Operators of substations and process plants need to see gauges, read hot joints and hear faults on daily rounds without sending a person. They need a tracked inspection robot with a camera mast, which patrols gravel yards, concrete and kerbs in all weather. It carries a thermal and a zoom camera, scans for people ahead, lights dark corners, and knows its position and heading outdoors, also at rest. It charges itself at the site's docks. People work near it, so it must watch both ahead and behind, and one stop button must stop all powered motion.

It is a premium product, where reliability counts for more than price. Processes and suppliers are open.

| Need | Target or limit |
|---|---|
| Volume | 120 a year |
| Size, head in any position | at most 1,350 long, 850 wide, 1,050 mm high |
| Mass without payload | at most 120 kg |
| Payload on top | 20 kg, held by M6 nuts in 8 mm slots |
| Speed | at least 1 m/s |
| Slope | 15° |
| Drive load | 80 N m at either track's drive axle, briefly |
| Clearance under the body, loaded | 80 mm |
| Camera height, looking level | at least 750 mm |
| View | all round, 40° down to 80° up |
| Knocks | 100 N rearward at the camera head's outer side; 200 N down on the tail |
| Power | 48 V, 1,150 W |
| Level driving per charge | 4 h; recharge within 4 h |
| Protection | IP65 |
| Stop for a person ahead, from full speed | within 0.5 m |
| Dock | two sprung brushes, 90 mm apart, 300 mm above ground, standing 40 mm out of the dock |

**Design reasoning**

I allow 90 kg for the robot at first, but adding up the pieces brings about 103 kg, so I size everything for 103 kg plus 20 kg of payload: 1,207 N on the ground.

**Gravel, kerbs and turning on the spot**

The tracks must spread that weight. A ground run of 515 mm on two 140 mm belts gives 1,207 / (2 × 0.515 × 0.14) = 8 kPa. Four wheels with patches of 50 cm² would press with 60 kPa and dig in whenever the robot skids round.

Up 15°, with a tenth of the weight as rolling drag, the belts must pull 312 + 117 = 429 N. Turning on rough concrete costs more. With friction of 1, the turning resistance is 1,207 × 0.515 / 4 = 155 N m; over 580 mm between tracks that is 268 N a belt, or 328 N with drag. A 12-tooth sprocket at 60 mm pitch has a pitch radius of 115 mm, so each axle needs 38 N m. A 500 W, 3,000 rpm servo motor on a 30:1 reducer gives 40 N m continuously and 80 N m briefly, inside the reducer's 90 N m. Speed is 100 rpm × 0.72 m, or 1.2 m/s.

Straight geared motors don't fit: the motor alone is 185 mm long and the reducer about 90, so a pair needs 550 mm across a hull that is 392 mm inside. Right-angle reducers let the motors lie lengthwise.

I don't hang the sprocket on the reducer. Its belt pull, about 1,100 N with pretension, would act 94 mm outside the reducer's face. A C45 shaft in two 6205 bearings takes it instead; the outer one carries 1,100 × 89.5 / 45 = 2.2 kN. At 80 N m the shaft's 20 mm end sees 51 MPa in torsion, and doubling that for the keyseat still leaves it below C45's 175 MPa or so in shear. The outer key presses the hub with 107 MPa, reversing at each turn, so the hub is 7075 and the sprocket plate 6061. Acetal rings beside the 10 mm sprocket plate widen its teeth to 42 mm.

Rigid road wheels would shake the cameras. Each side therefore has two swing arms and a front bogie on 140 mm dampers. The rear and middle springs give 18 N/mm with 15 mm of preload. Fully shut they push with 37 × 18 = 666 N, which is 666 × 57 / 107 = 355 N at the wheels, or 1.8 times a station's share of 201 N. The front road wheel and the ramp wheel stand under 2 mm apart, so they must share one arm. If half the robot's weight lands on a single wheel, its 15 mm axle sees 603 N × 34.5 mm / 331 mm³ = 63 MPa.

The idler slides on a screw and is then clamped. A sprung idler would take up slack by itself, but it adds a mechanism and yields when the track brakes or reverses. The price is checking the tension by hand. Drawn back 28 mm, it gives about 41 mm of slack for changing the belt, where some 39 is needed. That is tight; if a trial belt won't go on, the slide needs more travel.

**Seeing far without shaking**

A lifting column would add a drive and a wet sliding seal. A fixed tower already puts the lenses at 852 mm and stays inside the height limit, so I keep it fixed. It is a 220 mm wide column with boxes that narrow towards the front. The lidar stands in a recess between the boxes, with a microphone above it and a lamp at the column's side.

The 100 N knock acts 489 mm above the deck. Over screw rows 190 mm apart, that is 129 N for each M6 screw. These screws end in beams under the deck, which also tie in the payload rails.

Pan and tilt each get the same drive: a small stepper and a 60:1 worm. A toothed belt would need a brake to hold the head, whereas this worm's lead angle is only 3.3° and locks. The stepper's 0.3 N m × 60 × 0.4 gives 7 N m at standstill; I rate it at 3 N m. Swinging a head of under 0.1 kg m² up to 60°/s in 0.2 s takes about 0.5 N m.

The same knock puts 100 × 0.173 = 17 N m on the pan axis, or about 720 N on small bronze teeth. A disc spring therefore clamps the worm wheel so that it slips at about 5 N m. The encoder reads the shaft behind this clutch, so the head still knows where it points. Pan turns endlessly through a slip ring; the three leads across the tilt axis hang in a free loop.

**Rain, people and the dock**

Hull and tower are welded aluminium sheet, closed by covers on 3 mm closed-cell foam. Steel limiters at the screws stop the squeeze at 2 mm, and blind clinch nuts keep the threads from leaking. The drive, pan and tilt shafts have lip seals; the camera caps have O-rings.

A safety relay watches the stop button, front bumper, lidar field, rear edge and rear ultrasonic sensor. It cuts the tracks, pan, tilt and wiper. It also switches off the servo drivers' torque and brake supply directly, because coasting motors could otherwise hold the brakes open. From 1.2 m/s the robot needs 0.12 m to react in 0.1 s and 1.2² / (2 × 5.9) = 0.12 m to brake, with friction of 0.6.

The dock contacts are copper plates 40 mm high, so the brushes still meet them when the springs settle. The rear safety edge stands 24 mm behind them, which the 40 mm brushes reach over. Two satellite antennas 646 mm apart are to give heading at rest. The tower hides about 100° of the rear one's horizon; if trials lose the heading, that antenna must move.

**Making and fitting 120 a year**

Moulds and large castings would serve too few pieces. Sheet is laser-cut and folded, so bends get plain radii and seams lie at edges. Arms, blocks and head plates are milled 6061; wheels, posts and shafts are turned. Rails, camera tubes and the head's centre frame are sawn 6063 extrusion. Rail caps, vent hood and lead saddle are printed in ASA. Motors, reducers, dampers, belts, bearings, cameras and most electronics are bought.

The side frames are built flat on their outer plates and bolted to the hull before the motors hide the screws. Then come drives, belts, outer wheels and green side plates, followed by box, electronics and battery. The deck follows, then the tower with its head already on, and the tower's door comes last. Power cables run along the hull's sides, so the battery lifts straight out once the deck and its two straps are off. The tower's five leads part at couplers in the deck, reached through its rear door. The deck must still come off for a battery change, and the buyer hasn't yet said whether that will do.

**Check against the brief**

- Volume: 120 a year is one robot every two working days; the shop hours have yet to be worked out. Price: not costed.
- Size: met. 1,192 mm long with the idler fully ahead, 732 wide, 949 high as the hoods swing past the top.
- Mass: met at an estimated 103 kg, though over my own 90 kg allowance; to be weighed.
- Payload: met; two slotted rails share 200 N. Ahead of the tower, a load over about 150 mm high would blind the lidar, so its height must be agreed first.
- Speed: met, 1.2 m/s.
- Slope: pull met, 429 N against 698; grip and tipping to be tested.
- Kerbs: not shown. The brief gives no height, which the buyer must name before the climb is worked out.
- Drive load: met, 80 N m against the reducer's 90.
- Clearance: to be tested. I expect about 83 mm under the tail with payload, from 106 on extended springs, and about 67 for a moment if all dampers shut. If it falls short, the springs need more preload.
- Camera height: met, 852 mm, or about 835 settled.
- View: met, endless pan, 45° down to 90° up.
- Light: ahead only. For other corners the robot must turn, or the head needs a lamp.
- Knocks: at the head met, since the clutch slips and the pan bearings see under 0.5 kN of the 2.3 they bear at rest. On the tail, each upper mounting screw pulls 383 N; stand-offs and sheet are to be tested.
- Power: met by estimate. Turning on rough concrete at full belt speed would take about 1,050 W, all else about 100, with nothing to spare. Such a turn would also sweep the tail round at 1.2 × 0.72 / 0.29 = 3 m/s, towards people at its side whom nothing senses. The computer therefore turns the robot at 20° a second at most, which takes 0.1 m/s at the belts and moves the tail at 0.25 m/s. The hardest work left is a curve up 15° at full speed, where the outer belt pulls 429 / 2 + 268 = 483 N: 483 × 1.2 / 0.75 + 100 W = about 870 W. The outer axle then needs 483 × 0.115 = 56 N m, which its motor gives only briefly, so how long it bears such a curve is to be tested, then limited by the computer. The 870 W leave power for the low scanners named below. They must cover the tail's sweep before release, since a fault in the computer could still turn the robot faster, and even a slow tail can pin someone against a wall.
- Endurance: 121 N × 1.2 m/s / 0.75 + 100 W = 294 W, so 1,440 Wh last 4.9 h; to be tested. Recharge: 30 Ah at 10 A take 3 h, or about 3.7 h if the electronics draw 100 W meanwhile; to be tested.
- IP65: to be tested, above all at the tower door, whose gasket is only 5.5 mm wide at top and bottom.
- Frost and heat: not shown. LiFePO4 mustn't be charged below 0 °C, so the battery needs a heater, which the model lacks; the closed hull's heat has to be worked out.
- Stopping: missed for someone lying ahead, whom the lidar looks over. For those it sees, about 0.24 m, or 0.35 m down 15°, to be tested. So is the stop circuit, which cuts all five drives.
- Dock: to be tested with payload. The plates cover 300 mm both extended and settled, but their upper edge then sinks to about 307 mm, which leaves little for a tall brush; one would need higher plates.

The need to watch both ahead and behind is missed. Ahead, the lidar looks over low things, and the bumper guards only the nose between the tracks, 18 mm behind the cleats. A low object in a track's lane is climbed, not sensed. Behind, the safety edge is 320 mm wide and doesn't cover the tracks' lanes either. The robot can't be released without low protective-field scanners at both ends, which stop the belts short of anyone standing, kneeling or lying there. How it may still climb kerbs and back into the dock, which they see too, has to be worked out. The model doesn't have these scanners yet.

design.py (build123d, millimetres) builds the pieces and their assembly, and ends with product, the parts list, where each made piece names the folder of its shop programs. Its other words: bodies: what moves as one, the first standing still; joins: how the copies of a body hold; joints: a tree, each at 0 in the pose drawn; loops: pins that close a linkage; couples: gears, screws, belts and cables; springs: their two ends; cables: drawn only; order: each copy with the way it comes from, and how far; show: about six seconds of the product at work; carries: the load of its use; yearly: how many are made in a year; spec: the ratings, loads, sizes and flows of such a product; drives: what moves each axis; tools: tool points with their payload. Part 1 of 5:

FILE: design.py
"""Tracked inspection robot with a sensor tower and a pan-tilt head. +x is its left, -y its front."""
from collections import defaultdict
from contextlib import contextmanager
from math import acos, atan2, cos, degrees, dist, pi, radians, sin, sqrt, tan, tau

from build123d import *


# ---------------------------------------------------------------- sizes
TIGHT = 0.01  # bearing seats: k6 on shafts, M7 in bores
SLIP = 0.03  # taken off a shaft that slides into its hub
GASKET_T, GASKET_GAP = 1, 0.8  # small gaskets of solid rubber, free and squeezed
FOAM_T, FOAM_GAP, LIMITER_D = 3, 2, 10  # large gaskets of closed-cell EPDM; a metal spacer at each screw sets the squeeze
LIMITER_HOLE = LIMITER_D - 0.4  # the foam keeps it captive
RING_ROOT, RING_W = 17.7, 2  # groove for an O-ring 17.5 x 1.5 in a 20 bore
FACE_GROOVES = {1.5: (2, 1.15), 2: (2.7, 1.5)}  # width and depth for an O-ring's cord: squeezed by a quarter, filled to 78%
CLEAR = {2: 2.4, 3: 3.4, 4: 4.5, 5: 5.5, 6: 6.6, 8: 9, 10: 11, 12: 13, 16: 16.5, 22: 22.5}
PITCH = {2: 0.4, 3: 0.5, 4: 0.7, 5: 0.8, 6: 1, 8: 1.25, 10: 1.5, 12: 1.75}
CLINCH = {3: (4.2,), 4: (5.4, 7.9, 11.2, 7.1), 5: (6.4, 8.7, 11.2, 7.1), 6: (8.7, 11, 14.3, 7.8)}  # blind clinch nuts: shank, body, length, thread
GROMMETS = {"Small grommet": (3, 8), "Medium grommet": (4, 8), "Large grommet": (6, 12)}  # bore, hole
BEARING = {"6202": (15, 21.4, 35, 11), "6205": (25, 33.6, 52, 15), "6804": (20, 23.8, 32, 7), "626": (6, 10.2, 19, 6)}

# Tracks: places are (y, z), widths are measured from the belt's middle
TRACK_X, TRACK_W, BELT_T = 290, 140, 11
TRACK_PITCH, PITCHES, FIRST_CLEAT_Y = 60, 37, -366
CLEAT_H, CLEAT_T, BLOCK_T, BLOCK_W = 20, 10, 26, 46
LUG_H, LUG_W, LUG_ROOT, LUG_TIP = 14, 84, 22, 14
HORN_X, HORN_W, HORN_ROOT, HORN_TIP = 23, 10, 36, 26  # a horn on each lug, left and right in turn, keeps the belt on the sprocket
WHEEL_R, SMALL_R, TYRE_T = 52, 40, 4
WHEEL_IN, WHEEL_OUT, WHEEL_LIP, WHEEL_HOLLOW = 44, 66, 2, 15
ROAD_Z = CLEAT_H + BELT_T + WHEEL_R
FRONT_ROAD, MID_ROAD, REAR_ROAD = (-275, ROAD_Z), (0, ROAD_Z), (240, ROAD_Z)
IDLER = (-392, 260)
CARRIER = (278, IDLER[1] + WHEEL_R - SMALL_R)
RAMP_ANGLE = atan2(IDLER[1] - ROAD_Z, FRONT_ROAD[0] - IDLER[0])
RAMP_RUN, RAMP_OUT = 93, WHEEL_R - SMALL_R + 0.5  # the ramp wheel bears on the belt
RAMP = (FRONT_ROAD[0] - RAMP_RUN * cos(RAMP_ANGLE) - RAMP_OUT * sin(RAMP_ANGLE), ROAD_Z + RAMP_RUN * sin(RAMP_ANGLE) - RAMP_OUT * cos(RAMP_ANGLE))
SPROCKET, SPROCKET_TEETH, SPROCKET_T = (397, 181), 12, 10
SPROCKET_R = SPROCKET_TEETH * TRACK_PITCH / tau - BELT_T / 2
RIM_OD, RIM_ID, RIM_W, RIM_PCD = 166, 142, 16, 154
TOOTH_RING_T, TOOTH_PCD, POCKET_PLAY = 16, 179, 2.5
BELT_WHEELS = [(*FRONT_ROAD, WHEEL_R), (*REAR_ROAD, WHEEL_R), (*SPROCKET, SPROCKET_R), (*CARRIER, SMALL_R), (*IDLER, WHEEL_R)]

# Suspension
FRAME_GAP, FRAME_T, ARM_W, ARM_WEB = 52, 5, 49.6, 25
FRAME_OUT = FRAME_GAP / 2 + FRAME_T
HUB_R, HUB_SHOULDER, HUB_FACE, AXLE_END, WHEEL_WEB = 23, 14, 25, 49, 59
PIVOT_Z, ARM_REACH, BOGIE_Z, BOGIE_REACH = 120, 100, 102, 135  # the low bogie pivot gives the belt's pull little leverage
ARM_PIVOTS = [(MID_ROAD[0] - ARM_REACH, PIVOT_Z), (REAR_ROAD[0] - ARM_REACH, PIVOT_Z)]
BOGIE_PIVOT = (FRONT_ROAD[0] + BOGIE_REACH, BOGIE_Z)
ARM_HUBS = [(ARM_REACH, ROAD_Z - PIVOT_Z)]
BOGIE_HUBS = [(y - BOGIE_PIVOT[0], z - BOGIE_Z) for y, z in (FRONT_ROAD, RAMP)]
ARM_EYE, BOGIE_EYE, BOGIE_LEAN = (70, 17), (-105, 33), radians(32)
ARM_FORK, BOGIE_FORK = (10, 36), (3, 18)  # middle and rear end of the slot, from the eye
BUSH_ID, BUSH_OD, PIVOT_R, EYE_W = 14, 16, 14, 11
EYE_D, EYE_CHAMFER = 16, 1  # the damper's eyes are chamfered, so that the preload ring passes over the lower one
DAMPER_L, DAMPER_STROKE = 140, 22
SPRING_FROM, SPRING_L = 28, 97
COILS = {"Spring": (4.5, 33, 112, 10), "Front spring": (5, 34, 99, 9)}  # wire, outside, free length, active coils
# 18 N/mm, and 29 with little preload at the light front, where the belt pulls in braking. With 200 N in the belt the dampers settle 7, 8 and 10 mm, from front to rear
DAMPER_TOPS = [(BOGIE_PIVOT[0] + BOGIE_EYE[0] + DAMPER_L * sin(BOGIE_LEAN), BOGIE_Z + BOGIE_EYE[1] + DAMPER_L * cos(BOGIE_LEAN)),
               *[(y + ARM_EYE[0], z + ARM_EYE[1] + DAMPER_L) for y, z in ARM_PIVOTS]]
IDLER_RANGE, SLIDE_L, SLIDE_GUIDES = (-10, 28), 120, (59, 112)  # ahead to take up stretch; back, it gives 41 mm of slack to change the belt
TENSION_Y, TENSION_T, TENSION_SCREWS, TENSION_THREAD, GUIDE_FLANGE = -220, 16, (-9, 9), 60, 2
CARRIER_SCREWS = [(-30, 9), (-22, -26)]
POSTS, POST_SPIGOT = [(-110, 260), (-120, 180), (80, 240), (262, 205)], 13
NOSE_R, AXLE_SLOT = WHEEL_R - LUG_H - 4, 22  # the plates' noses stay inside the lugs' path round the drawn-back idler
FRAME_NOSE = IDLER[0] + IDLER_RANGE[1]
FRAME_OUTLINE = [(FRAME_NOSE, IDLER[1] - NOSE_R), (-305, 226, 15), (-295, 140, 25), (-178, 140, 15), (-158, 86, 12), (-125, 86, 12), (-80, 104, 12), (-65, 140, 15), (105, 140, 15),
                 (120, 100, 12), (160, 100, 12), (175, 140, 15), (280, 140, 25), (290, 215, 20), (304, 250, 15), (304, 294, 15), (FRAME_NOSE, IDLER[1] + NOSE_R)]
FRAME_WINDOWS = [(-262, -180, 156, 204), (-92, -2, 190, 264), (135, 232, 207, 264), (28, 135, 156, 195),
                 (-70, 14, 154, 177), (175, 245, 154, 190), (28, 62, 209, 278), (98, 121, 209, 270), (-146, -106, 205, 240)]
SPANNER_WINDOW = (TENSION_Y + TENSION_T / 2, TENSION_Y + TENSION_T / 2 + 16, 216, 277)  # a spanner swings 70 degrees in it
SKID_T, SKID_TOP, SKID_SCREWS = 6, IDLER[1] + WHEEL_R - LUG_H - 1, [(-150, 286), (100, 286)]

# Green side plates
SKIRT_T, SKIRT_OFF = 2, 40
SKIRT_OUTLINE = [(316, 157), (316, 210), (269, 227), (229, 264), (10, 264), (-16, 243), (-115, 243), (-139, 264), (-271, 264), (-307, 233), (-307, 209),
                 (-223, 120), (-170, 120), (-150, 140), (95, 140), (119, 120), (160, 120), (184, 140), (297, 140)]
SKIRT_SCREWS = [(-274, 208), (-159, 198), (13, 218), (159, 190)]
SKIRT_SLOT_W = 5
SKIRT_SLOTS = [*[((-185 - 13 * k, 163 - 12 * k), (-242 - 13 * k, 222 - 12 * k)) for k in range(3)],
               ((264, 183), (208, 183)), ((264, 170), (183, 170)), ((245, 157), (175, 157))]
CHEVRONS, ARROWS = [(18 + 32 * k, 192) for k in range(4)], [(-48 - 33 * k, 190) for k in range(4)]

# Track drive: lengths along the shaft are measured from the robot's middle
DRIVE_RATIO, DRIVE_X, REDUCER_HALF, REDUCER_IN, MOTOR_FACE = 30, 150, 50, 106, 62
DRIVE_PCD, DRIVE_PILOT, MOTOR_PCD = 88, 62, 90
SHAFT_FROM, SHAFT_STEP, BEARING_IN, BEARING_OUT, HUB_FROM, SHAFT_TO = 130, 189, 193, 238, 265, 299
HUB_FLANGE, HUB_PCD, HUB_PILOT, HUB_TO = 274, 68, 44, 300
HOUSING_FLANGE, HOUSING_TO, HOUSING_GROOVE = 210, 262, (101.3, 106.7, 1.5)  # for an O-ring 102 x 2
KEYS = {"inner": (6, 6, 140, 40), "outer": (8, 7, 268, 28), "wheel": (6, 4, 2.5, 16)}  # DIN 6885 A: width, height, start, length

# Hull
HULL_HALF, SIDE_T, BELLY_T, RIM_T = 200, 4, 3, 3
HULL_IN = HULL_HALF - SIDE_T
HULL_FRONT, HULL_REAR, HULL_FLOOR, HULL_TOP = -435, 500, 106, 355
NOSE_TOP, NOSE_FOOT, TAIL_LOW, TAIL_TOP = (HULL_FRONT, 285), (-345, HULL_FLOOR), (HULL_REAR, 305), (349, 361)
BELLY_PROFILE = [(HULL_FRONT, HULL_TOP), NOSE_TOP, NOSE_FOOT, (HULL_REAR, HULL_FLOOR), TAIL_LOW, TAIL_TOP]
NOSE_L = dist(NOSE_TOP, NOSE_FOOT)
NOSE_SCREWS = [(x, s) for x in (-174, -58, 58, 174) for s in (20, NOSE_L - 20)]
HATCH_W, HATCH_H, PANEL_T = 300, 110, 2.5
STOP_AT, SWITCH_AT = (0, 115), (-105, 105)
RESET_AT = (-50, 45)
BUMPER_Z, BUMPER_H, BUMPER_D, BUMPER_SCREWS, BUMPER_LEAD = 305, 36, 20, (-150, 0, 150), 110
DECK_T, DECK_HALF, DECK_FRONT, DECK_REAR, DECK_LIP = 3, 203, -440, 348, 326
RIM_TOP = HULL_TOP + RIM_T
DECK_Z = RIM_TOP + FOAM_GAP + DECK_T
DECK_EDGE = (217, 343)
RIM_OPENING = (166, -400, 305)  # half width, front, rear
DECK_SCREWS = [(s * 182, y) for s in (-1, 1) for y in (-415, -232, -42, 148, 326)] + [(-80, 326), (80, 326)]
RAIL_X, RAIL_W, RAIL_H, RAIL_FRONT, RAIL_L, RAIL_SCREWS = 152, 40, 20, -428, 616, (-380, -200)
BEAMS, BEAM = (-42, 148), (328, 15, 30)  # under the tower, in line with the deck's screws
ANTENNAS, ANTENNA_BASE_T, ANTENNA_POST_H = [(0, -368), (0, 278)], 8, 50
POST_BORE, ANTENNA_SOCKET_Z = 9.5, 11  # an SMA plug passes
AERIALS, AERIAL_STUD = [(110, 285), (150, 225)], 14  # the radio's two whips stand behind the tower
COWL_AT, COWL_FRONT, COWL_W, COWL_TOP, COWL_H, COWL_T = (0, -200), -290, 52, 20, 14, 2
BAR_W, BAR_H, FLOOR_BAR_X, FLOOR_BAR_FROM, FLOOR_BAR_L = 20, 10, 136, -265, 325
CROSS_BARS, CROSS_BAR_Z = (140, 292), 236
BATTERY, BATTERY_Y, STRAPS, BATTERY_STOP = (240, 330, 140), -55, (-150, 40), (120, BAR_H, BAR_W)
TERMINALS, TERMINAL_Z, TERMINAL_H = {"plus": -45, "minus": 5}, 90, 8
PAD_X, PAD_T, PAD_GAP = 103, 6, 4
FLOOR_Z = HULL_FLOOR + BELLY_T
MOUNT_X, MOUNT_H, TRAY_T = 115, 15, 3
TRAY_Z = CROSS_BAR_Z + BAR_H + MOUNT_H + TRAY_T
FUSE_PANEL_Y, FUSE_PANEL_TOP, FUSE_PANEL_SCREW_Y, FUSES_Z = -272, 243, -252, 195  # it faces the nose hatch
WALL_UNIT_Z, EAR_T, SOCKET_H = 180, 2, 5


def wall_seat(side, y):
    return Plane((side * HULL_IN, y, WALL_UNIT_Z), x_dir=(0, -side, 0), z_dir=(-side, 0, 0))


def tray_seat(x, y):
    return Plane((x, y, TRAY_Z), x_dir=(0, 1, 0), z_dir=(0, 0, 1))


# Bought units: length between the ears, width, height, and their seats. Those that carry power lie on the hull's sides, which cool them
WALL_UNITS = {"Servo driver": ((110, 80, 32), [wall_seat(-1, 75), wall_seat(1, 75)]), "Contactor": ((74, 50, 36), [wall_seat(-1, -190)]), "Safety relay": ((86, 60, 30), [wall_seat(-1, -50)]),
              "Converter 24 V": ((74, 64, 28), [wall_seat(1, -50)]), "Converter 12 V": ((74, 64, 28), [wall_seat(1, -190)])}
TRAY_UNITS = {"Computer": ((120, 120, 34), [tray_seat(-62, 220)]), "Network switch": ((70, 100, 26), [tray_seat(58, 188)]), "Satellite receiver": ((50, 90, 22), [tray_seat(53, 276)])}
UNITS = {**WALL_UNITS, **TRAY_UNITS, "Fuse box": ((110, 50, 32), [Plane((-76, FUSE_PANEL_Y, FUSES_Z), x_dir=(1, 0, 0), z_dir=(0, -1, 0))])}
POWER_BOARD, POWER_BOARD_X, POWER_HOLES = (130, 84), 72, [(x, y) for x in (-60, 60) for y in (-37, 37)]
POWER_PLUG_H, POWER_PLUGS = 11, {"supply": (40, 34), "24 V": (0, 34), "12 V": (-40, 34), "computer": (-47, -34), "bus": (-29, -34), "switch": (-7, -34), "tower": (18, -34),
                                 "safety": (43, -34)}  # XT30 for 48 V, else shrouded JST VH and XH, no two alike
VH_PITCH, VH_WAYS = 3.96, {"24 V": 4, "12 V": 5, "computer": 2}
AXIS_PLUG_H = 7  # JST PH, XH and ZH; two sockets are alike only if their pins are the same
PAN_PLUGS = {"ring": (-31, -31), "supply": (-2, -31), "motor": (18, -31), "encoder": (38, -31), "zoom": (-10, 31), "thermal": (8, 31), "lamp": (30, 31), "microphone": (42, 31),
             "left probe": (-57, -16), "front probe": (-57, 0), "right probe": (-57, 16)}
TILT_PLUGS = {"thermal": (-40, -32), "zoom": (-23, -32), "wiper": (-5, -32), "motor": (14, -32), "encoder": (32, -32),
              "ring": (-14, -23), "zoom link": (-1, -23), "bus": (10, -23), "thermal link": (21, -23)}  # all on the side of the head's hatch
AXIS_BOARD, AXIS_HOLES, BOARD_T = (124, 79), [(x, y) for x in (-54, 54) for y in (-32, 32)], 1.6

# Green charging box
BOX_HALF, BOX_FRONT, BOX_REAR, BOX_LOW, BOX_TOP, BOX_T, BOX_LAP = 160, HULL_REAR + SKIRT_OFF + 2, 663, 226, 398, 2, 20
BOX_MID = (BOX_LOW + BOX_TOP) / 2
BOX_BAR_X, BOX_MOUNT_Z, BOX_LEADS = 135, (250, 290), {"charger": (0, 276), "range": (-40, 276), "rear": (-80, 276)}
REAR_EDGE_Z, REAR_EDGE_D, REAR_EDGE_SCREWS, RANGE_Z, RANGE_L = 260, 40, (-120, 0, 120), 361, 22  # the edge stands 24 behind the contacts
BOX_MOUNTS = [(s * BOX_BAR_X, z) for s in (-1, 1) for z in BOX_MOUNT_Z]
BOX_SOCKET, BOX_SCREWS, BOX_SLOTS, HANDLE_AT = (0, 340), [(-63, 372), (63, 372)], [(-88, 335), (88, 335)], (598, 329)
BOX_LAND, CONTACT_X, MOUNT_SCREW_X, MOUNT_SIZE, MOUNT_T, MOUNT_SLEEVE = 19, 45, 95, (214, 60), 8, 8
MOUNT_SLEEVE_HOLE = MOUNT_SLEEVE + 0.5  # acetal grows more than the cover
CONTACT_SEAL = (58, 30, 10, 2)  # middle line of the O-ring under each contact: length, width, corner radius; its cord

# Tower
TOWER_T, PLATE_T, TOWER_TOP = 2, 6, 742
SPINE_HALF, SPINE_FRONT, SPINE_REAR, SPINE_R, DOOR_HALF = 110, 55, 185, 12, 58
NOSE_HALF, TOWER_FRONT, TOWER_R = 53, -108, 16
TOWER_FOOT, TOWER_EAVE = DECK_Z + FOAM_GAP + PLATE_T, TOWER_TOP - PLATE_T
RECESS_LOW, SHELF_Z, RECESS_TOP, SHELF_REAR, CORNER_SLOT_Z = 502, 517, 603, -36, 476
PROW = [(-SPINE_HALF + 2, SPINE_FRONT - 0.7), (-NOSE_HALF, TOWER_FRONT), (NOSE_HALF, TOWER_FRONT), (SPINE_HALF - 2, SPINE_FRONT - 0.7)]
TOWER_SCREWS, TOWER_EAR_R = [(s * x, y) for x, y in zip((88, 120), BEAMS) for s in (-1, 1)], 10  # from above, through ears behind the rails
DECK_SOCKETS = {"zoom": ("Camera socket", (-28, 116)), "thermal": ("Camera socket", (28, 116)), "lidar": ("Lidar socket", (0, 78)), "field": ("Field socket", (-56, 78)),
                "supply": ("Supply socket", (56, 78))}  # in the deck, inside the spine, where a hand reaches them through the door
DECK_SOCKET_H, DECK_SOCKET_L = 16, 24  # over and under the deck's face
DOOR_Z, DOOR_H, DOOR_LEAN = (TOWER_FOOT + TOWER_EAVE) / 2, TOWER_TOP - DECK_Z - 3, 4
DOOR_SCREWS = [(x, z) for x in (-68, 68) for z in range(-159, 160, 106)]  # a key passes over and under the rear antenna
RECESS_SOCKETS, FRONT_SOCKET_Z, MICROPHONE_Z = [(-25, 517), (25, 517)], 416, 675
LIDAR_Y, LIDAR_SCREW, LIDAR_FOOT, LIDAR_FOOT_T = -68, 22, 62, 6
LAMP_X, LAMP_Y, LAMP_STUD_Z, LAMP_Z, LAMP_SIZE, LAMP_FRONT, LAMP_EYE_W = -159, 150, 695, 610, 70, 86, 26
LAMP_LEAD = (163, 585)

# Head
PAN_Y, TILT_Z = 42, 852
BASE_Z = TOWER_TOP + GASKET_GAP
BASE_W, BASE_D, BASE_H, BASE_FLANGE = 104, 88, 37, 4
BASE_SCREWS, FLANGE_SIZE = [(x, y) for x in (-59, 59) for y in (-50, 50)], (134, 116)  # spread so that a key passes the body
BODY_L, BODY_D, BODY_LOW, BODY_HIGH, END_T = 124, 88, -60, 50, 11.5
END_X = BODY_L / 2 + GASKET_GAP
BODY_PORTS, BODY_CARD_Z = [(-34, -51), (34, -51), (-37, 43), (37, 43)], 34
DOWEL_D, DOWEL_COLLAR, DOWEL_SEAT, FLOAT_GAP = 6, 7.5, 3.5, 1  # hollow dowels at the end plates' screws; room for the tilt shaft's wave washer
HEAD_HATCH, HEAD_HATCH_Z, HEAD_HATCH_LAND, HEAD_HATCH_T = (88, 56), -4, 8, 3
NECK_PCD = 60
CAMERA_X, CAMERA_SIZE, CAMERA_R, CAMERA_WALL, CAMERA_TUBE, CAP_T, CAP_SPIGOT = 125, 96, 10, 3, 107, 14, 3
CAP_Y, SPIGOT_SIZE, SPIGOT_R = CAMERA_TUBE / 2, CAMERA_SIZE - 2 * CAMERA_WALL - 0.4, CAMERA_R - CAMERA_WALL
CAP_SEAL = (SPIGOT_SIZE + 2, SPIGOT_SIZE + 2, SPIGOT_R + 1, 1.5)  # round the spigot's root; the cap's rim lands on the tube outside this O-ring
TIE_SCREWS = [(x, y) for x in (-38, 38) for y in (-38, 38)]
CAMERA_HUB_PCD, CAMERA_HUB_L, STOP_R, TILT_RANGE = 42, 14, 21, (-45, 90)
LEAD_D, LEAD_PITCH, LOOP_X, LOOP_REAR, LOOP_FRONT = 3, 4, -32, 31, -26  # the leads of cameras and wiper hang side by side in a free loop under the tilt shaft
TILT_SHAFT_D, SHAFT_SLOT, SADDLE_MOUTH, SADDLE_L, SADDLE_SCREWS = 23, (27, 10), (17, 5), 44, (-17.5, 17.5)  # a camera plug passes the mouth
SADDLE_TONGUE, SADDLE_THROAT, SADDLE_SEAT, SADDLE_LIP = 6.5, 9.5, 15, 7.5  # from the tilt axis, and the lips' radius
LEAD_BRACKET_T, LEAD_BRACKET_SCREWS, CLIP_Z, CLIP_W, CLIP_WALL, CLIP_SCREW = 2, [(20.5, -12), (20.5, -22)], -6, 10, 1.2, 11
CAMERA_SOCKET, CAMERA_FRONT, CAMERA_HALF, CAMERA_L = 12, 12, 25, {"Zoom": 88, "Thermal": 60}  # the socket on each camera's back faces the head's middle
SLED_Z, SLED_T, SLED_SCREWS, MODULE_SCREWS = -26, 3, [(-12, -39), (12, -39)], (22, 62)
HOOD_L, HOOD_T, HOOD_GAP, HOOD_DROP = 162, 1.5, 3, 31
WIPER_AT, WIPER_L = (26, -33), 74
WIPER_Z, BLADE_Z, BLADE_FROM, BLADE_L, SPINE_T = 13, 9, 16, 56, 0.5  # over the wiper motor's shoulder
LEAF_T, LEAF_SCREWS = 0.3, [(0, 11), (0, 18)]

# Worm unit of pan and tilt: z runs along the wheel's axis from the mounting face, x along the worm
MODULE, WHEEL_TEETH, GEAR_TEETH, WORM_D = 0.8, 60, 36, 14
BACKLASH, WORM_PLAY = 0.08, 0.02  # off each spur gear; off the worm alone, 0.05 degrees at the wheel
WORM_Y, WORM_Z, WORM_L, WORM_WHEEL_W = -(MODULE * WHEEL_TEETH + WORM_D) / 2, 16, 18, 8
WORM_LEAD = pi * MODULE
LEAD_ANGLE = degrees(atan2(WORM_LEAD, pi * WORM_D))
STEPPER_Z, STEPPER_SIZE, STEPPER_L, STEPPER_HOLES = WORM_Z + MODULE * GEAR_TEETH, 35, 44, 26  # NEMA 14
LUG_IN, LUG_OUT, WEB_T, GEAR_X, GEAR_W, GEAR_L = 16, 24, 5, 26.5, 5, 11.5
BRACKET_SCREWS, BRACKET_PIN = [(-2, -44), (9, -44)], (-12, -44)  # the bracket swings on its pin to close the mesh, and the screws clamp it
RETAINER_T, RETAINER_SCREWS, WORM_SHORT = 3, [(WORM_Y - 11.5, WORM_Z + 7), (WORM_Y + 7, WORM_Z - 11.5)], 0.3
READER_SCREW, READER_H, SET_SCREW_Z, FLAT = (-29, 0), 6.5, 4.5, 9.2
CLIP_T, CLIP_GROOVE, CLIP_ROOT = 1.2, 1.3, 19  # DIN 471 20 x 1.2
CLUTCH_D, CLUTCH_BODY, CLUTCH_PILOT, CLUTCH_FLANGE, CLUTCH_WASHER_T, CLUTCH_PIN = 42, 32, 34, 3, 2.5, (-13.5, 0)
DISC_D, DISC_BORE, DISC_T, DISC_H = 40, 20.4, 1, 1.4  # DIN 2093 C 40, 2.3 high when free: it presses with 1000 N, and the wheel slips at 5 N m
WHEEL_LOW, WHEEL_HIGH = WORM_Z - WORM_WHEEL_W / 2, WORM_Z + WORM_WHEEL_W / 2
CLUTCH_TOP = WHEEL_HIGH + CLUTCH_WASHER_T + DISC_H
STAY_SCREWS, STAY_H, RING_SCREWS = [(-8, 40), (8, 40)], 38, [(-9.5, 0), (9.5, 0)]

# ---------------------------------------------------------------- features
X, Y, Z = Vector(1, 0, 0), Vector(0, 1, 0), Vector(0, 0, 1)
ADD, CUT = Mode.ADD, Mode.SUBTRACT
UP = (Align.CENTER, Align.CENTER, Align.MIN)
NOSE = Plane((0, *NOSE_FOOT), x_dir=X, z_dir=X.cross(Vector(0, *NOSE_TOP) - Vector(0, *NOSE_FOOT)))
TAIL = Plane((0, *TAIL_LOW), x_dir=-X, z_dir=-X.cross(Vector(0, *TAIL_TOP) - Vector(0, *TAIL_LOW)))


def at(point, way=Z, x=None):
    """The place at a point whose z axis points along way."""
    return Plane(Vector(point), x_dir=x, z_dir=way).location


def ring_of(count, pcd, start=0):
    return [(pcd / 2 * cos(radians(start) + tau * k / count), pcd / 2 * sin(radians(start) + tau * k / count)) for k in range(count)]


def on_x(x, points):
    return [(x, y, z) for y, z in points]


def on_y(y, points):
    return [(x, y, z) for x, z in points]


def on_z(z, points):
    return [(x, y, z) for x, y in points]


def on_plane(plane, points, lift=0):
    return [plane.from_local_coords((u, v, lift)) for u, v in points]


def block(x0, x1, y0, y1, z0, z1, mode=ADD):
    with Locations(((x0 + x1) / 2, (y0 + y1) / 2, (z0 + z1) / 2)):
        Box(abs(x1 - x0), abs(y1 - y0), abs(z1 - z0), mode=mode)


def boss(d, points, way, length, mode=ADD):
    with Locations(*[at(p, way) for p in points]):
        Cylinder(d / 2, length, align=UP, mode=mode)


def drill(d, points, way, depth, point=False):
    """Holes from the points along way: through or flat-bottomed, or ending in a 118 degree point."""
    boss(d, points, way, depth, CUT)
    if point:
        with Locations(*[at(Vector(p) + way * depth, way) for p in points]):
            Cone(d / 2, 0, 0.3 * d, align=UP, mode=CUT)


def tap(m, points, way, depth):
    """Blind threads, drilled two pitches deeper."""
    drill(m, points, way, depth)
    drill(round(m - PITCH[m] + 0.001, 1), points, way, depth + 2 * PITCH[m], point=True)


def lead_in(d, points, way, size=0.5):
    with Locations(*[at(p, way) for p in points]):
        Cone(d / 2 + size, d / 2, size, align=UP, mode=CUT)


def holes(d, points):
    with Locations(*points):
        Circle(d / 2, mode=CUT)


def window(x0, x1, y0, y1, r, mode=CUT):
    with Locations(((x0 + x1) / 2, (y0 + y1) / 2)):
        RectangleRounded(x1 - x0, y1 - y0, r, mode=mode)


def outline(points, mode=ADD):
    """A closed outline of corners (x, y) or (x, y, radius)."""
    corners = []
    for a, b, c in zip(points[-1:] + points[:-1], points, points[1:] + points[:1]):
        p, r = Vector(b[:2]), b[2] if len(b) > 2 else 0
        u, v = (Vector(a[:2]) - p).normalized(), (Vector(c[:2]) - p).normalized()
        half = radians(u.get_angle(v)) / 2
        corners.append([p + u * (r / tan(half)), p + (u + v).normalized() * (r / sin(half) - r), p + v * (r / tan(half))] if r else [p])
    edges = [Edge.make_three_point_arc(*c) for c in corners if len(c) == 3]
    edges += [Edge.make_line(a[-1], b[0]) for a, b in zip(corners, corners[1:] + corners[:1]) if (a[-1] - b[0]).length > 1e-6]
    add(Face(Wire(edges)), mode=mode)


def inset(line, t):
    """An open line of corners, moved t to its left."""
    ways = [(Vector(b[:2]) - Vector(a[:2])).normalized() for a, b in zip(line, line[1:])]
    moved = []
    for p, u, v in zip(line, ways[:1] + ways, ways + ways[-1:]):
        q = Vector(p[:2]) + Z.cross(u + v) * (t / (1 + u.dot(v)))
        moved.append((q.X, q.Y))
    return moved


def bent(line, t, r):
    """The section of a sheet that lies left of the line; a corner may bring its own inside radius."""
    face, back = [line[0][:2]], inset(line, t)
    for k in range(1, len(line) - 1):
        a, b, c = (Vector(p[:2]) for p in line[k - 1:k + 2])
        inside, left = line[k][2] if len(line[k]) > 2 else r, (b - a).cross(c - b).Z > 0
        face.append((b.X, b.Y, inside + t * left))
        back[k] = (*back[k], inside + t * (not left))
    outline(face + [line[-1][:2]] + back[::-1])


def wraps(circles):
    """For a band laid anticlockwise round circles (x, y, r): the outward angles at which it meets and leaves each."""
    off = [atan2(b[1] - a[1], b[0] - a[0]) - acos((a[2] - b[2]) / dist(a[:2], b[:2])) for a, b in zip(circles, circles[1:] + circles[:1])]
    return [(on, on + (to - on) % tau if c[2] > 0 else on - (on - to) % tau) for c, on, to in zip(circles, off[-1:] + off[:-1], off)]


def band(circles, grow=0, mode=ADD):
    """The outline round circles; a negative radius is a hollow."""
    arcs = [[Vector(x + (r + grow) * cos(a), y + (r + grow) * sin(a)) for a in (on, (on + to) / 2, to)] for (x, y, r), (on, to) in zip(circles, wraps(circles))]
    edges = [Edge.make_three_point_arc(*a) for a in arcs] + [Edge.make_line(a[2], b[0]) for a, b in zip(arcs, arcs[1:] + arcs[:1])]
    add(Face(Wire(edges)), mode=mode)


def turned(profile, mode=ADD):
    """Revolves corners (diameter, z) or (diameter, z, chamfer) about z."""
    corners = []
    for a, b, c in zip(profile[-1:] + profile[:-1], profile, profile[1:] + profile[:1]):
        p = Vector(b[0] / 2, 0, b[1])
        corners += [p + (Vector(n[0] / 2, 0, n[1]) - p).normalized() * b[2] for n in (a, c)] if len(b) > 2 else [p]
    revolve(Face(Wire.make_polygon(corners)), Axis.Z, mode=mode)


def sleeve(bore, outside, length, edge=0.3):
    with BuildPart() as p:
        turned([(bore, 0, edge), (outside, 0, edge), (outside, length, edge), (bore, length, edge)] if edge else [(bore, 0), (outside, 0), (outside, length), (bore, length)])
    return p.part


def face_groove(seal, z, way, places=((0, 0),)):
    """The groove for an O-ring that is laid round a rounded rectangle, in the face at z; way is the sign of its depth."""
    length, width, r, cord = seal
    wide, deep = FACE_GROOVES[cord]
    with BuildSketch(Plane.XY.offset(z)) as s:
        with Locations(*places):
            RectangleRounded(length + wide, width + wide, r + wide / 2)
            RectangleRounded(length - wide, width - wide, r - wide / 2, mode=CUT)
    extrude(s.sketch, amount=way * deep, mode=CUT)


def gear_face(teeth, backlash, turn=0):
    """Involute teeth of 20 degrees, one of them centred on the angle turn."""
    pitch = MODULE * teeth / 2
    base, root, tip = pitch * cos(radians(20)), pitch - 1.25 * MODULE, pitch + MODULE
    involute = lambda r: tan(acos(min(base / r, 1))) - acos(min(base / r, 1))
    half = lambda r: (pi * MODULE / 2 - backlash) / (2 * pitch) + involute(pitch) - involute(r)
    polar = lambda r, a: Vector(r * cos(a), r * sin(a))
    edges, radii = [], (root, (root + tip) / 2, tip)
    for k in range(teeth):
        a, step = radians(turn) + tau * k / teeth, tau / teeth
        edges += [Edge.make_three_point_arc(*[polar(r, a + s * half(r)) for r in radii]) for s in (-1, 1)]
        edges.append(Edge.make_three_point_arc(polar(tip, a - half(tip)), polar(tip, a), polar(tip, a + half(tip))))
        edges.append(Edge.make_three_point_arc(polar(root, a + half(root)), polar(root, a + step / 2), polar(root, a + step - half(root))))
    return Face(Wire(edges))


def track_stations():
    """Where each cleat and lug stands on the belt's inner face: y, z and the outward angle."""
    runs, angles = [], wraps(BELT_WHEELS)
    for k, (wheel, (on, to)) in enumerate(zip(BELT_WHEELS, angles)):
        after = BELT_WHEELS[(k + 1) % len(BELT_WHEELS)]
        runs += [((wheel[2] + BELT_T / 2) * (to - on), wheel, on, True), (sqrt(dist(wheel[:2], after[:2]) ** 2 - (wheel[2] - after[2]) ** 2), wheel, to, False)]
    length = sum(run[0] for run in runs)
    first = sum(run[0] for run in runs[:7]) + CARRIER[0] - FIRST_CLEAT_Y
    stations = []
    for k in range(PITCHES):
        s = (first + k * length / PITCHES) % length
        for span, (y, z, r), angle, curved in runs:
            if s < span:
                a, run = (angle + s / (r + BELT_T / 2), 0) if curved else (angle, s)
                stations.append((y + r * cos(a) - run * sin(a), z + r * sin(a) + run * cos(a), a))
                break
            s -= span
    return stations


SPROCKET_PHASE = max(track_stations())[2]  # a pocket faces the rearmost lug


# ---------------------------------------------------------------- tracks and wheels
def make_track():  # a rubber track of stock size, which its maker cures round; it is drawn as it lies on its wheels, without its cords
    stations = [Location((y, z), degrees(a) - 90) for y, z, a in track_stations()]
    with BuildPart() as p:
        with BuildSketch(Plane.YZ):
            band(BELT_WHEELS, BELT_T)
            band(BELT_WHEELS, mode=CUT)
            with Locations(*stations):
                outline([(-CLEAT_T / 2 - 1, 4), (CLEAT_T / 2 + 1, 4), (CLEAT_T / 2 - 1, BELT_T + CLEAT_H), (1 - CLEAT_T / 2, BELT_T + CLEAT_H)])
        extrude(amount=TRACK_W / 2, both=True)
        with BuildSketch(Plane.YZ):
            with Locations(*stations):
                outline([(-BLOCK_T / 2, 4), (BLOCK_T / 2, 4), (BLOCK_T / 2 - 3, BELT_T + CLEAT_H), (3 - BLOCK_T / 2, BELT_T + CLEAT_H)])
        extrude(amount=BLOCK_W / 2, both=True)
        for where, root, tip, start, width in ((stations, LUG_ROOT, LUG_TIP, -LUG_W / 2, LUG_W), (stations[::2], HORN_ROOT, HORN_TIP, HORN_X, HORN_W),
                                               (stations[1::2], HORN_ROOT, HORN_TIP, -HORN_X - HORN_W, HORN_W)):
            with BuildSketch(Plane.YZ.offset(start)):
                with Locations(*where):
                    outline([(-tip / 2, -LUG_H), (tip / 2, -LUG_H), (root / 2, 2), (-root / 2, 2)])
            extrude(amount=width)
    return p.part


def wheel(r, hole, pcd):
    """z runs outward from the belt's middle."""
    rim, lip, dish = 2 * (r - TYRE_T), WHEEL_OUT - WHEEL_LIP, WHEEL_OUT - 3
    with BuildPart() as p:
        turned([(15, HUB_FACE, 0.5), (20, HUB_FACE, 0.3), (20, WHEEL_IN), (rim, WHEEL_IN, 1), (rim, lip), (2 * r - 2, lip), (2 * r - 2, WHEEL_OUT, 0.5),
                (2 * r - 14, WHEEL_OUT, 0.5), (2 * r - 14, dish), (24, dish, 0.5), (24, WHEEL_WEB), (CLEAR[8], WHEEL_WEB), (CLEAR[8], AXLE_END + 2), (15, AXLE_END + 2)])
        with BuildSketch(Plane.XY.offset(WHEEL_IN)):  # hollow from behind
            Circle(rim / 2 - 3.5)
            Circle(16, mode=CUT)
        extrude(amount=WHEEL_HOLLOW, mode=CUT)
        drill(hole, on_z(dish, ring_of(6, pcd)), -Z, dish - WHEEL_IN)
    return p.part


def make_large_wheel():
    return wheel(WHEEL_R, 16, 60)


def make_small_wheel():
    return wheel(SMALL_R, 11, 46)


def make_large_tyre():
    return sleeve(2 * (WHEEL_R - TYRE_T) + 0.1, 2 * WHEEL_R, WHEEL_OUT - WHEEL_LIP - WHEEL_IN, 0)


def make_small_tyre():
    return sleeve(2 * (SMALL_R - TYRE_T) + 0.1, 2 * SMALL_R, WHEEL_OUT - WHEEL_LIP - WHEEL_IN, 0)


def make_axle():  # 6202 seats
    half = [(19, HUB_SHOULDER, 0.3), (15 + TIGHT, HUB_SHOULDER), (15 + TIGHT, HUB_FACE - 0.5), (15 - SLIP, HUB_FACE), (15 - SLIP, AXLE_END, 0.8), (0, AXLE_END)]
    with BuildPart() as p:
        turned([(c[0], -c[1], *c[2:]) for c in half[::-1]] + half)
        for s in (-1, 1):
            tap(8, [(0, 0, s * AXLE_END)], -s * Z, 18)
    return p.part


def hub_bores(points, width):
    """Two 6202 seats with a shoulder between them."""
    drill(31, on_x(-width / 2, points), X, width)
    for s in (-1, 1):
        drill(35 - TIGHT, on_x(s * HUB_SHOULDER, points), s * X, width / 2)
        lead_in(35 - TIGHT, on_x(s * width / 2, points), -s * X)


def arm(circles, hubs, eye, slot, lightening):
    with BuildPart() as p:
        with BuildSketch(Plane.YZ):
            band(circles)
            outline(lightening, CUT)
        extrude(amount=ARM_WEB / 2, both=True)
        boss(2 * PIVOT_R, [(-ARM_W / 2, 0, 0)], X, ARM_W)
        boss(2 * HUB_R, on_x(-ARM_W / 2, hubs), X, ARM_W)
        drill(BUSH_OD - 2 * TIGHT, [(-ARM_W / 2, 0, 0)], X, ARM_W)
        for s in (-1, 1):
            lead_in(BUSH_OD - 2 * TIGHT, [(s * ARM_W / 2, 0, 0)], -s * X)
        drill(8, on_x(-ARM_W / 2, [eye]), X, ARM_W)
        hub_bores(hubs, ARM_W)
        with BuildSketch(Plane.XY.offset(eye[1] - 11)):  # the fork for the damper's eye
            SlotCenterPoint((0, eye[0] + slot[0]), (0, eye[0] + slot[1]), EYE_W + 0.4)
        extrude(amount=30, mode=CUT)
    return p.part


def make_swing_arm():
    return arm([(0, 0, PIVOT_R), (*ARM_HUBS[0], HUB_R), (*ARM_EYE, 11)], ARM_HUBS, ARM_EYE, ARM_FORK, [(19, -2, 7), (19, -15, 7), (73, -41, 7), (73, -2, 7)])


def make_bogie_arm():
    circles = [(0, 0, PIVOT_R), (-54, 66, -42), (*BOGIE_EYE, 11), (-140, 62, -22), (*BOGIE_HUBS[1], HUB_R), (*BOGIE_HUBS[0], HUB_R)]
    return arm(circles, BOGIE_HUBS, BOGIE_EYE, BOGIE_FORK, [(-21, 7, 7), (-21, -9, 7), (-106, -27, 7), (-106, 14, 7), (-76, 14, 7)])


def make_carrier_block():
    with BuildPart() as p:
        with BuildSketch(Plane.YZ):
            band([(0, 0, HUB_R), (*CARRIER_SCREWS[0], 9), (*CARRIER_SCREWS[1], 9)])
        extrude(amount=FRAME_GAP / 2, both=True)
        hub_bores([(0, 0)], FRAME_GAP)
        for s in (-1, 1):
            tap(6, on_x(s * FRAME_GAP / 2, CARRIER_SCREWS), -s * X, 13)
    return p.part


def make_idler_slide():
    width = FRAME_GAP - 0.4
    with BuildPart() as p:
        with BuildSketch(Plane.YZ):
            band([(0, 0, HUB_R), (36, -26, -16), (SLIDE_L - 4, -6, 4), (SLIDE_L - 4, 6, 4), (36, 26, -16)])
        extrude(amount=width / 2, both=True)
        hub_bores([(0, 0)], width)
        for s in (-1, 1):
            tap(6, on_x(s * width / 2, [(y, 0) for y in SLIDE_GUIDES]), -s * X, 14)
        tap(10, [(0, SLIDE_L, 0)], -Y, TENSION_THREAD)
    return p.part


def make_guide_bush():  # it runs in the outer plate's slot, and its flange clamps the idler slide once the belt is tight
    with BuildPart() as p:
        turned([(CLEAR[6], 0.5 - FRAME_T, 0.3), (10, 0.5 - FRAME_T, 0.5), (10, 0), (20, 0, 0.3), (20, GUIDE_FLANGE, 0.3), (CLEAR[6], GUIDE_FLANGE, 0.3)])
    return p.part


def make_tension_block():
    with BuildPart() as p:
        Box(FRAME_GAP, TENSION_T, 32)
        drill(10.2, [(0, -TENSION_T / 2, 0)], Y, TENSION_T)
        for s in (-1, 1):
            tap(6, on_x(s * FRAME_GAP / 2, [(0, z) for z in TENSION_SCREWS]), -s * X, 13)
    return p.part


CARRIER_HOLES = [(CARRIER[0] + y, CARRIER[1] + z) for y, z in CARRIER_SCREWS]
TENSION_HOLES = [(TENSION_Y, IDLER[1] + z) for z in TENSION_SCREWS]


def make_frame_plate():
    with BuildPart() as p:
        with BuildSketch(Plane.YZ):
            outline(FRAME_OUTLINE)
            with Locations((FRAME_NOSE, IDLER[1])):
                Circle(NOSE_R)
            for sides in FRAME_WINDOWS:
                window(*sides, 8)
            window(*SPANNER_WINDOW, 3)
            holes(8.2, [BOGIE_PIVOT, *ARM_PIVOTS, *DAMPER_TOPS, *POSTS])
            holes(CLEAR[6], CARRIER_HOLES + TENSION_HOLES)
            holes(5, SKIRT_SCREWS + SKID_SCREWS)
            holes(24, [CARRIER])
            for y, width in [(0, AXLE_SLOT), *[(y, 10.2) for y in SLIDE_GUIDES]]:  # the axle's slot is open ahead
                with Locations((IDLER[0] + y + sum(IDLER_RANGE) / 2, IDLER[1])):
                    SlotCenterToCenter(IDLER_RANGE[1] - IDLER_RANGE[0], width, mode=CUT)
        extrude(amount=FRAME_T / 2, both=True)
    return p.part


def make_belt_skid():  # the slack top run slides on it, clear of the frame
    front, rear, low, bolt = -250, 195, SPANNER_WINDOW[3] + 1, DAMPER_TOPS[1][0]
    with BuildPart() as p:
        with BuildSketch(Plane.YZ):
            outline([(front, low, 2), (bolt - 20, low, 3), (bolt - 9, low + 9, 3), (bolt + 9, low + 9, 3), (bolt + 20, low, 3), (rear, low, 2),
                     (rear, low + 10, 2), (rear - 45, SKID_TOP, 60), (front + 45, SKID_TOP, 60), (front, low + 10, 2)])
            holes(CLEAR[5], SKID_SCREWS)
        extrude(amount=SKID_T / 2, both=True)
    return p.part


def make_pivot_sleeve():
    return sleeve(8.2, BUSH_ID - 0.05, FRAME_GAP, 0.5)


def make_frame_spacer():
    return sleeve(8.2, 18, FRAME_GAP)


def make_damper_spacer():
    return sleeve(8.2, 14, (FRAME_GAP - EYE_W - 0.2) / 2)


def make_frame_post():  # its spigot finds the hull's side
    length = TRACK_X - FRAME_OUT - HULL_HALF
    end = length + SIDE_T - 0.5
    with BuildPart() as p:
        turned([(0, 0), (25, 0, 0.5), (25, length, 0.5), (POST_SPIGOT, length), (POST_SPIGOT, end, 0.8), (0, end)])
        tap(8, [(0, 0, 0)], Z, 20)
        tap(8, [(0, 0, end)], -Z, 22)
    return p.part


def coil(name):
    wire, outside, *_ = COILS[name]
    return sleeve(outside - 2 * wire, outside, SPRING_L, 0)


def make_spring():
    return coil("Spring")


def make_front_spring():
    return coil("Front spring")


def make_side_plate():
    with BuildPart() as p:
        with BuildSketch(Plane.YZ):
            outline([(*corner, 5) for corner in SKIRT_OUTLINE])
            holes(CLEAR[5], SKIRT_SCREWS)
            for a, b in SKIRT_SLOTS:
                SlotCenterPoint((Vector(a) + Vector(b)) / 2, b, SKIRT_SLOT_W, mode=CUT)
            with Locations(*CHEVRONS):
                outline([(0, 0), (26, -28), (34, -28), (8, 0), (34, 28), (26, 28)], CUT)
            with Locations(*ARROWS):
                outline([(-2, 0, 1), (21, -11, 1), (21, 11, 1)], CUT)
        extrude(amount=SKIRT_T / 2, both=True)
    return p.part


# ---------------------------------------------------------------- track drive: z runs outward from the robot's middle
def sprocket_teeth():
    """Pockets with the slope of the lugs' flanks, and a floor just under their tips."""
    floor, half, slope = SPROCKET_R - LUG_H - 0.5, LUG_TIP / 2 + POCKET_PLAY, (LUG_ROOT - LUG_TIP) / 2 / (LUG_H + 2)
    with BuildSketch() as s:
        Circle(SPROCKET_R)
        with PolarLocations(0, SPROCKET_TEETH):
            outline([(floor, -half, 2), (floor + 20, -half - 20 * slope), (floor + 20, half + 20 * slope), (floor, half, 2)], CUT)
        fillet([v for v in s.vertices() if abs(Vector(v).length - SPROCKET_R) < 0.01], 3)
    return s.sketch


TOOTH_SCREWS = ring_of(SPROCKET_TEETH, TOOTH_PCD, 180 / SPROCKET_TEETH)


def make_sprocket():
    teeth = sprocket_teeth()
    with BuildPart() as p:
        with BuildSketch():
            add(teeth)
            holes(HUB_PILOT + 0.2, [(0, 0)])
            holes(CLEAR[8], ring_of(4, HUB_PCD, 45))
            holes(CLEAR[6], ring_of(4, RIM_PCD, 45))
            holes(5, TOOTH_SCREWS)
            holes(36, ring_of(8, 120, 22.5))
        extrude(amount=SPROCKET_T / 2, both=True)
    return p.part


def make_tooth_ring():  # one round each rim: with the plate they bear on 42 of each lug
    teeth = sprocket_teeth()
    with BuildPart() as p:
        with BuildSketch():
            add(teeth)
            holes(RIM_OD + 0.6, [(0, 0)])
            holes(CLEAR[5], TOOTH_SCREWS[::2])
        extrude(amount=TOOTH_RING_T)
    return p.part


def make_sprocket_rim():
    with BuildPart() as p:
        turned([(RIM_ID, 0, 0.5), (RIM_OD, 0, 0.5), (RIM_OD, RIM_W, 1), (RIM_ID, RIM_W, 1)])
        drill(CLEAR[6], on_z(0, ring_of(4, RIM_PCD, 45)), Z, RIM_W)
    return p.part


def make_sprocket_hub():  # DIN 6885 keyway 8 x 7
    face = TRACK_X - SPROCKET_T / 2
    with BuildPart() as p:
        turned([(25, HUB_FROM, 0.5), (44, HUB_FROM, 0.5), (44, HUB_FLANGE), (85, HUB_FLANGE, 0.5), (85, face, 0.5), (HUB_PILOT, face), (HUB_PILOT, HUB_TO, 1), (25, HUB_TO, 0.5)])
        block(0, 15.8, -4, 4, HUB_FROM, HUB_TO, CUT)
        drill(8, on_z(face, ring_of(4, HUB_PCD, 45)), -Z, face - HUB_FLANGE)
    return p.part


def key_shape(which, seat, mode):
    """A key, or its P9 seat in the shaft."""
    width, height, start, length = KEYS[which]
    with BuildSketch(Plane.YZ.offset(seat / 2 - height / 2 - 0.5)) as s:
        with Locations((0, start + length / 2)):
            SlotOverall(length, width - 2 * TIGHT * (mode == CUT), rotation=90)
    extrude(s.sketch, amount=height, mode=mode)


def make_drive_shaft():  # 6205 seats, DIN 471 groove, DIN 6885 keyways
    seat, width = 25 + TIGHT, BEARING["6205"][3]
    with BuildPart() as p:
        turned([(0, SHAFT_FROM), (20 - SLIP, SHAFT_FROM, 1), (20 - SLIP, SHAFT_STEP), (seat, SHAFT_STEP, 0.5), (seat, BEARING_IN - 1.3), (23.9, BEARING_IN - 1.3),
                (23.9, BEARING_IN), (seat, BEARING_IN), (seat, BEARING_IN + width), (30, BEARING_IN + width, 0.3), (30, BEARING_OUT, 0.3), (seat, BEARING_OUT),
                (seat, BEARING_OUT + width - 0.5), (25 - SLIP, BEARING_OUT + width), (25 - SLIP, SHAFT_TO, 1), (0, SHAFT_TO)])
        tap(10, [(0, 0, SHAFT_TO)], -Z, 24)
        key_shape("inner", 20, CUT)
        key_shape("outer", 25, CUT)
    return p.part

def make_shaft_housing():  # 6205 seats, DIN 3760 seal 32 x 52 x 7
    seat, face, inner = 52 - TIGHT, HULL_HALF, BEARING_IN + BEARING["6205"][3]
    small, large, depth = HOUSING_GROOVE
    with BuildPart() as p:
        turned([(seat, BEARING_IN - 1, 0.5), (DRIVE_PILOT - 0.05, BEARING_IN - 1, 1), (DRIVE_PILOT - 0.05, face), (112, face, 0.5), (112, HOUSING_FLANGE, 1), (66, HOUSING_FLANGE),
                (66, HOUSING_TO, 1), (seat, HOUSING_TO, 1), (seat, BEARING_OUT), (46, BEARING_OUT), (46, inner), (seat, inner)])
        drill(CLEAR[8], on_z(HOUSING_FLANGE, ring_of(4, DRIVE_PCD, 45)), -Z, HOUSING_FLANGE - face)
        turned([(small, face), (large, face), (large, face + depth), (small, face + depth)], CUT)
    return p.part


def make_seal_sleeve():
    return sleeve(25, 32, HUB_FROM - BEARING_OUT - BEARING["6205"][3], 0.8)


def make_end_washer():
    return sleeve(CLEAR[10], 40, 5, 0.5)


# ---------------------------------------------------------------- hull
def ears(name):
    return [(s * (UNITS[name][0][0] / 2 + 6), 0) for s in (-1, 1)]


def make_belly():
    with BuildPart() as p:
        with BuildSketch(Plane.YZ):
            bent(BELLY_PROFILE, BELLY_T, BELLY_T)
        extrude(amount=HULL_IN, both=True)
        with BuildSketch(NOSE):
            window(-HATCH_W / 2, HATCH_W / 2, (NOSE_L - HATCH_H) / 2, (NOSE_L + HATCH_H) / 2, 15, ADD)
        extrude(amount=-BELLY_T, mode=CUT)
        drill(CLINCH[4][0], on_plane(NOSE, NOSE_SCREWS), -NOSE.z_dir, BELLY_T)
        drill(CLEAR[22], on_plane(TAIL, [(-x, s) for x, s in (STOP_AT, SWITCH_AT)]), -TAIL.z_dir, BELLY_T)
        drill(CLEAR[16], on_plane(TAIL, [(-RESET_AT[0], RESET_AT[1])]), -TAIL.z_dir, BELLY_T)
        drill(CLEAR[5], [(x, HULL_FRONT, BUMPER_Z) for x in BUMPER_SCREWS], Y, BELLY_T)
        drill(8, [(BUMPER_LEAD, HULL_FRONT, BUMPER_Z)], Y, BELLY_T)
        drill(CLINCH[5][0], on_y(HULL_REAR, BOX_MOUNTS), -Y, BELLY_T)
        drill(CLEAR[16], on_y(HULL_REAR, BOX_LEADS.values()), -Y, BELLY_T)
    return p.part


def make_hull_side():
    with BuildPart() as p:
        with BuildSketch(Plane.YZ):
            outline([BELLY_PROFILE[0], *[(*c, 2 * BELLY_T) for c in BELLY_PROFILE[1:-1]], TAIL_TOP, (TAIL_TOP[0], HULL_TOP)])
            holes(POST_SPIGOT + 0.3, POSTS)
            holes(CLEAR[8], [(SPROCKET[0] + y, SPROCKET[1] + z) for y, z in ring_of(4, DRIVE_PCD, 45)])
            holes(4, [(ear.Y, ear.Z) for name in WALL_UNITS for seat in UNITS[name][1] for ear in on_plane(seat, ears(name))])
            holes(DRIVE_PILOT + 0.4, [SPROCKET])
        extrude(amount=SIDE_T / 2, both=True)
    return p.part


def rim_frame(margin, hole, t):
    half, front, rear = RIM_OPENING
    with BuildPart() as p:
        with BuildSketch():
            window(margin - HULL_HALF, HULL_HALF - margin, HULL_FRONT + margin, DECK_REAR - 0.2 - margin, 2, ADD)
            window(-half, half, front, rear, 15)
            holes(hole, DECK_SCREWS)
        extrude(amount=t)
    return p.part


def make_hull_rim():
    return rim_frame(0, CLINCH[5][0], RIM_T)


def make_deck_gasket():
    return rim_frame(3, LIMITER_HOLE, FOAM_T)


def make_floor_bar():
    with BuildPart() as p:
        block(-BAR_W / 2, BAR_W / 2, FLOOR_BAR_FROM, FLOOR_BAR_FROM + FLOOR_BAR_L, 0, BAR_H)
        drill(6, [(0, y, 0) for y in (FUSE_PANEL_SCREW_Y, *STRAPS)], Z, BAR_H)
    return p.part


def make_battery_stop():
    with BuildPart() as p:
        Box(*BATTERY_STOP, align=UP)
    return p.part


def make_cross_bar():
    with BuildPart() as p:
        Box(2 * HULL_IN, BAR_W, BAR_H, align=UP)
        drill(6, [(s * MOUNT_X, 0, 0) for s in (-1, 1)], Z, BAR_H)
    return p.part


def make_nose_panel():
    with BuildPart() as p:
        with BuildSketch():
            window(2 - HULL_HALF, HULL_HALF - 2, 3, NOSE_L - 3, 3, ADD)
            holes(CLEAR[4], NOSE_SCREWS)
        extrude(amount=PANEL_T)
    return p.part


def make_nose_gasket():
    with BuildPart() as p:
        with BuildSketch():
            window(-186, 186, 8, NOSE_L - 8, 8, ADD)
            window(-HATCH_W / 2 - 10, HATCH_W / 2 + 10, 32, NOSE_L - 32, 15)
            holes(LIMITER_HOLE, NOSE_SCREWS)
        extrude(amount=FOAM_T)
    return p.part


def edge_gasket(screws, lead):
    with BuildPart() as p:
        with BuildSketch():
            RectangleRounded(2 * screws[-1] + 24, 24, 4)
            holes(LIMITER_HOLE, [(x, 0) for x in (*screws, lead)])
        extrude(amount=FOAM_T)
    return p.part


def make_bumper_gasket():
    return edge_gasket(BUMPER_SCREWS, BUMPER_LEAD)


def make_deck():
    x, z = DECK_EDGE
    with BuildPart() as p:
        with BuildSketch(Plane.XZ.offset(-DECK_REAR)):
            bent([(x, z), (DECK_HALF, DECK_Z), (-DECK_HALF, DECK_Z), (-x, z)], DECK_T, DECK_T)
        extrude(amount=DECK_REAR - DECK_FRONT - 3 * DECK_T)
        with BuildSketch(Plane.YZ):
            bent([(DECK_FRONT + 20, DECK_Z), (DECK_FRONT, DECK_Z), (DECK_FRONT, DECK_LIP)], DECK_T, DECK_T)
        extrude(amount=DECK_HALF - 4, both=True)
        with BuildSketch(Plane.XZ.offset(-DECK_FRONT)):  # the lip's ends close the front corners
            outline([(DECK_HALF - 4, DECK_LIP), (DECK_HALF + 2, DECK_LIP, 2), (x - 1, z - 2, 2), (DECK_HALF + 2, DECK_Z - 3 * DECK_T, 2), (DECK_HALF - 4, DECK_Z - 3 * DECK_T)])
            mirror(about=Plane.YZ)
        extrude(amount=-DECK_T)
        drill(CLEAR[5], on_z(DECK_Z, DECK_SCREWS), -Z, DECK_T)
        drill(CLEAR[6], on_z(DECK_Z, TOWER_SCREWS + [(s * RAIL_X, y) for s in (-1, 1) for y in RAIL_SCREWS + BEAMS]), -Z, DECK_T)
        drill(CLEAR[12], on_z(DECK_Z, [COWL_AT]), -Z, DECK_T)
        drill(CLEAR[16], on_z(DECK_Z, ANTENNAS + AERIALS + [place for _, place in DECK_SOCKETS.values()]), -Z, DECK_T)
    return p.part


def deck_beam(y):
    with BuildPart() as p:
        Box(*BEAM, align=UP)
        drill(CLEAR[6], [(x, 0, 0) for x in (-RAIL_X, RAIL_X)], Z, BEAM[2])
        tap(6, [(x, 0, BEAM[2]) for x, row in TOWER_SCREWS if row == y], -Z, 16)
    return p.part


def make_front_beam():
    return deck_beam(BEAMS[0])


def make_rear_beam():
    return deck_beam(BEAMS[1])


def make_name_strip():
    half = [(154, 0, 2), (168, 17, 1), (159, 17, 1), (150, 7, 2)]
    with BuildPart() as p:
        with BuildSketch():
            outline(half + [(-x, y, r) for x, y, r in half[::-1]])
        extrude(amount=3)
    return p.part


def rail_section():
    """An 8 mm slot for M6 slot nuts, which slide in once a cap is pulled off, and two chambers."""
    outline([(-RAIL_W / 2, 0, 1.5), (RAIL_W / 2, 0, 1.5), (RAIL_W / 2, RAIL_H, 1.5), (4, RAIL_H, 0.5), (4, RAIL_H - 3, 0.5), (8, RAIL_H - 3, 0.5), (8, 8, 2),
             (-8, 8, 2), (-8, RAIL_H - 3, 0.5), (-4, RAIL_H - 3, 0.5), (-4, RAIL_H, 0.5), (-RAIL_W / 2, RAIL_H, 1.5)])
    for s in (-1, 1):
        window(s * 14 - 4, s * 14 + 4, 2, RAIL_H - 2, 1)


def make_rail():
    with BuildPart() as p:
        with BuildSketch(Plane.XZ):
            rail_section()
        extrude(amount=-RAIL_L)
        drill(6, [(0, y - RAIL_FRONT, 0) for y in RAIL_SCREWS + BEAMS], Z, 8)
    return p.part


def make_rail_cap():
    with BuildPart() as p:
        with BuildSketch():
            RectangleRounded(RAIL_W, RAIL_H, 1.5)
        extrude(amount=3)
        with BuildSketch():  # pegs, a push fit in the rail's chambers
            for s in (-1, 1):
                window(s * 14 - 4.04, s * 14 + 4.04, -8.04, 8.04, 1.04, ADD)
        extrude(amount=-10)
        chamfer(p.edges().group_by(Axis.Z)[0], 0.8)
    return p.part


def make_antenna_base():  # hollow underneath
    with BuildPart() as p:
        turned([(CLEAR[16], 0), (40, 0), (40, 4.5), (100, 4.5), (100, 0), (116, 0), (116, ANTENNA_BASE_T, 2), (CLEAR[16], ANTENNA_BASE_T, 0.5)])
    return p.part


def make_antenna_post():  # 5/8-11 UNC on top, M16 x 1.5 below
    top = ANTENNA_POST_H
    with BuildPart() as p:
        turned([(POST_BORE, -19), (16, -19, 1.2), (16, -4), (13.4, -4), (13.4, 0), (20, 0, 0.3), (20, top, 0.3), (12.6, top), (12.6, top + 4), (15.875, top + 4), (15.875, top + 18, 1.5),
                (POST_BORE, top + 18)])
    return p.part


def make_vent_cowl():
    """The long hood ahead of the tower: open at its front, with the hull's breather under it."""
    length, roof, room = TOWER_FRONT - 0.5 - COWL_FRONT, COWL_H - COWL_T, COWL_W / 2 - 8
    with BuildPart() as p:
        with BuildSketch(Plane.XZ):
            outline([(-COWL_W / 2, 0), (COWL_W / 2, 0), (COWL_W / 2, 1), (COWL_TOP / 2, COWL_H, 10), (-COWL_TOP / 2, COWL_H, 10), (-COWL_W / 2, 1)])
        extrude(amount=-length)
        with BuildSketch(Plane.XZ):
            outline([(-room, 0), (room, 0), (room, 1), (4, roof), (-4, roof), (-room, 1)])
        extrude(amount=COWL_T - length, mode=CUT)
    return p.part


BATTERY_Z = FLOOR_Z + PAD_GAP
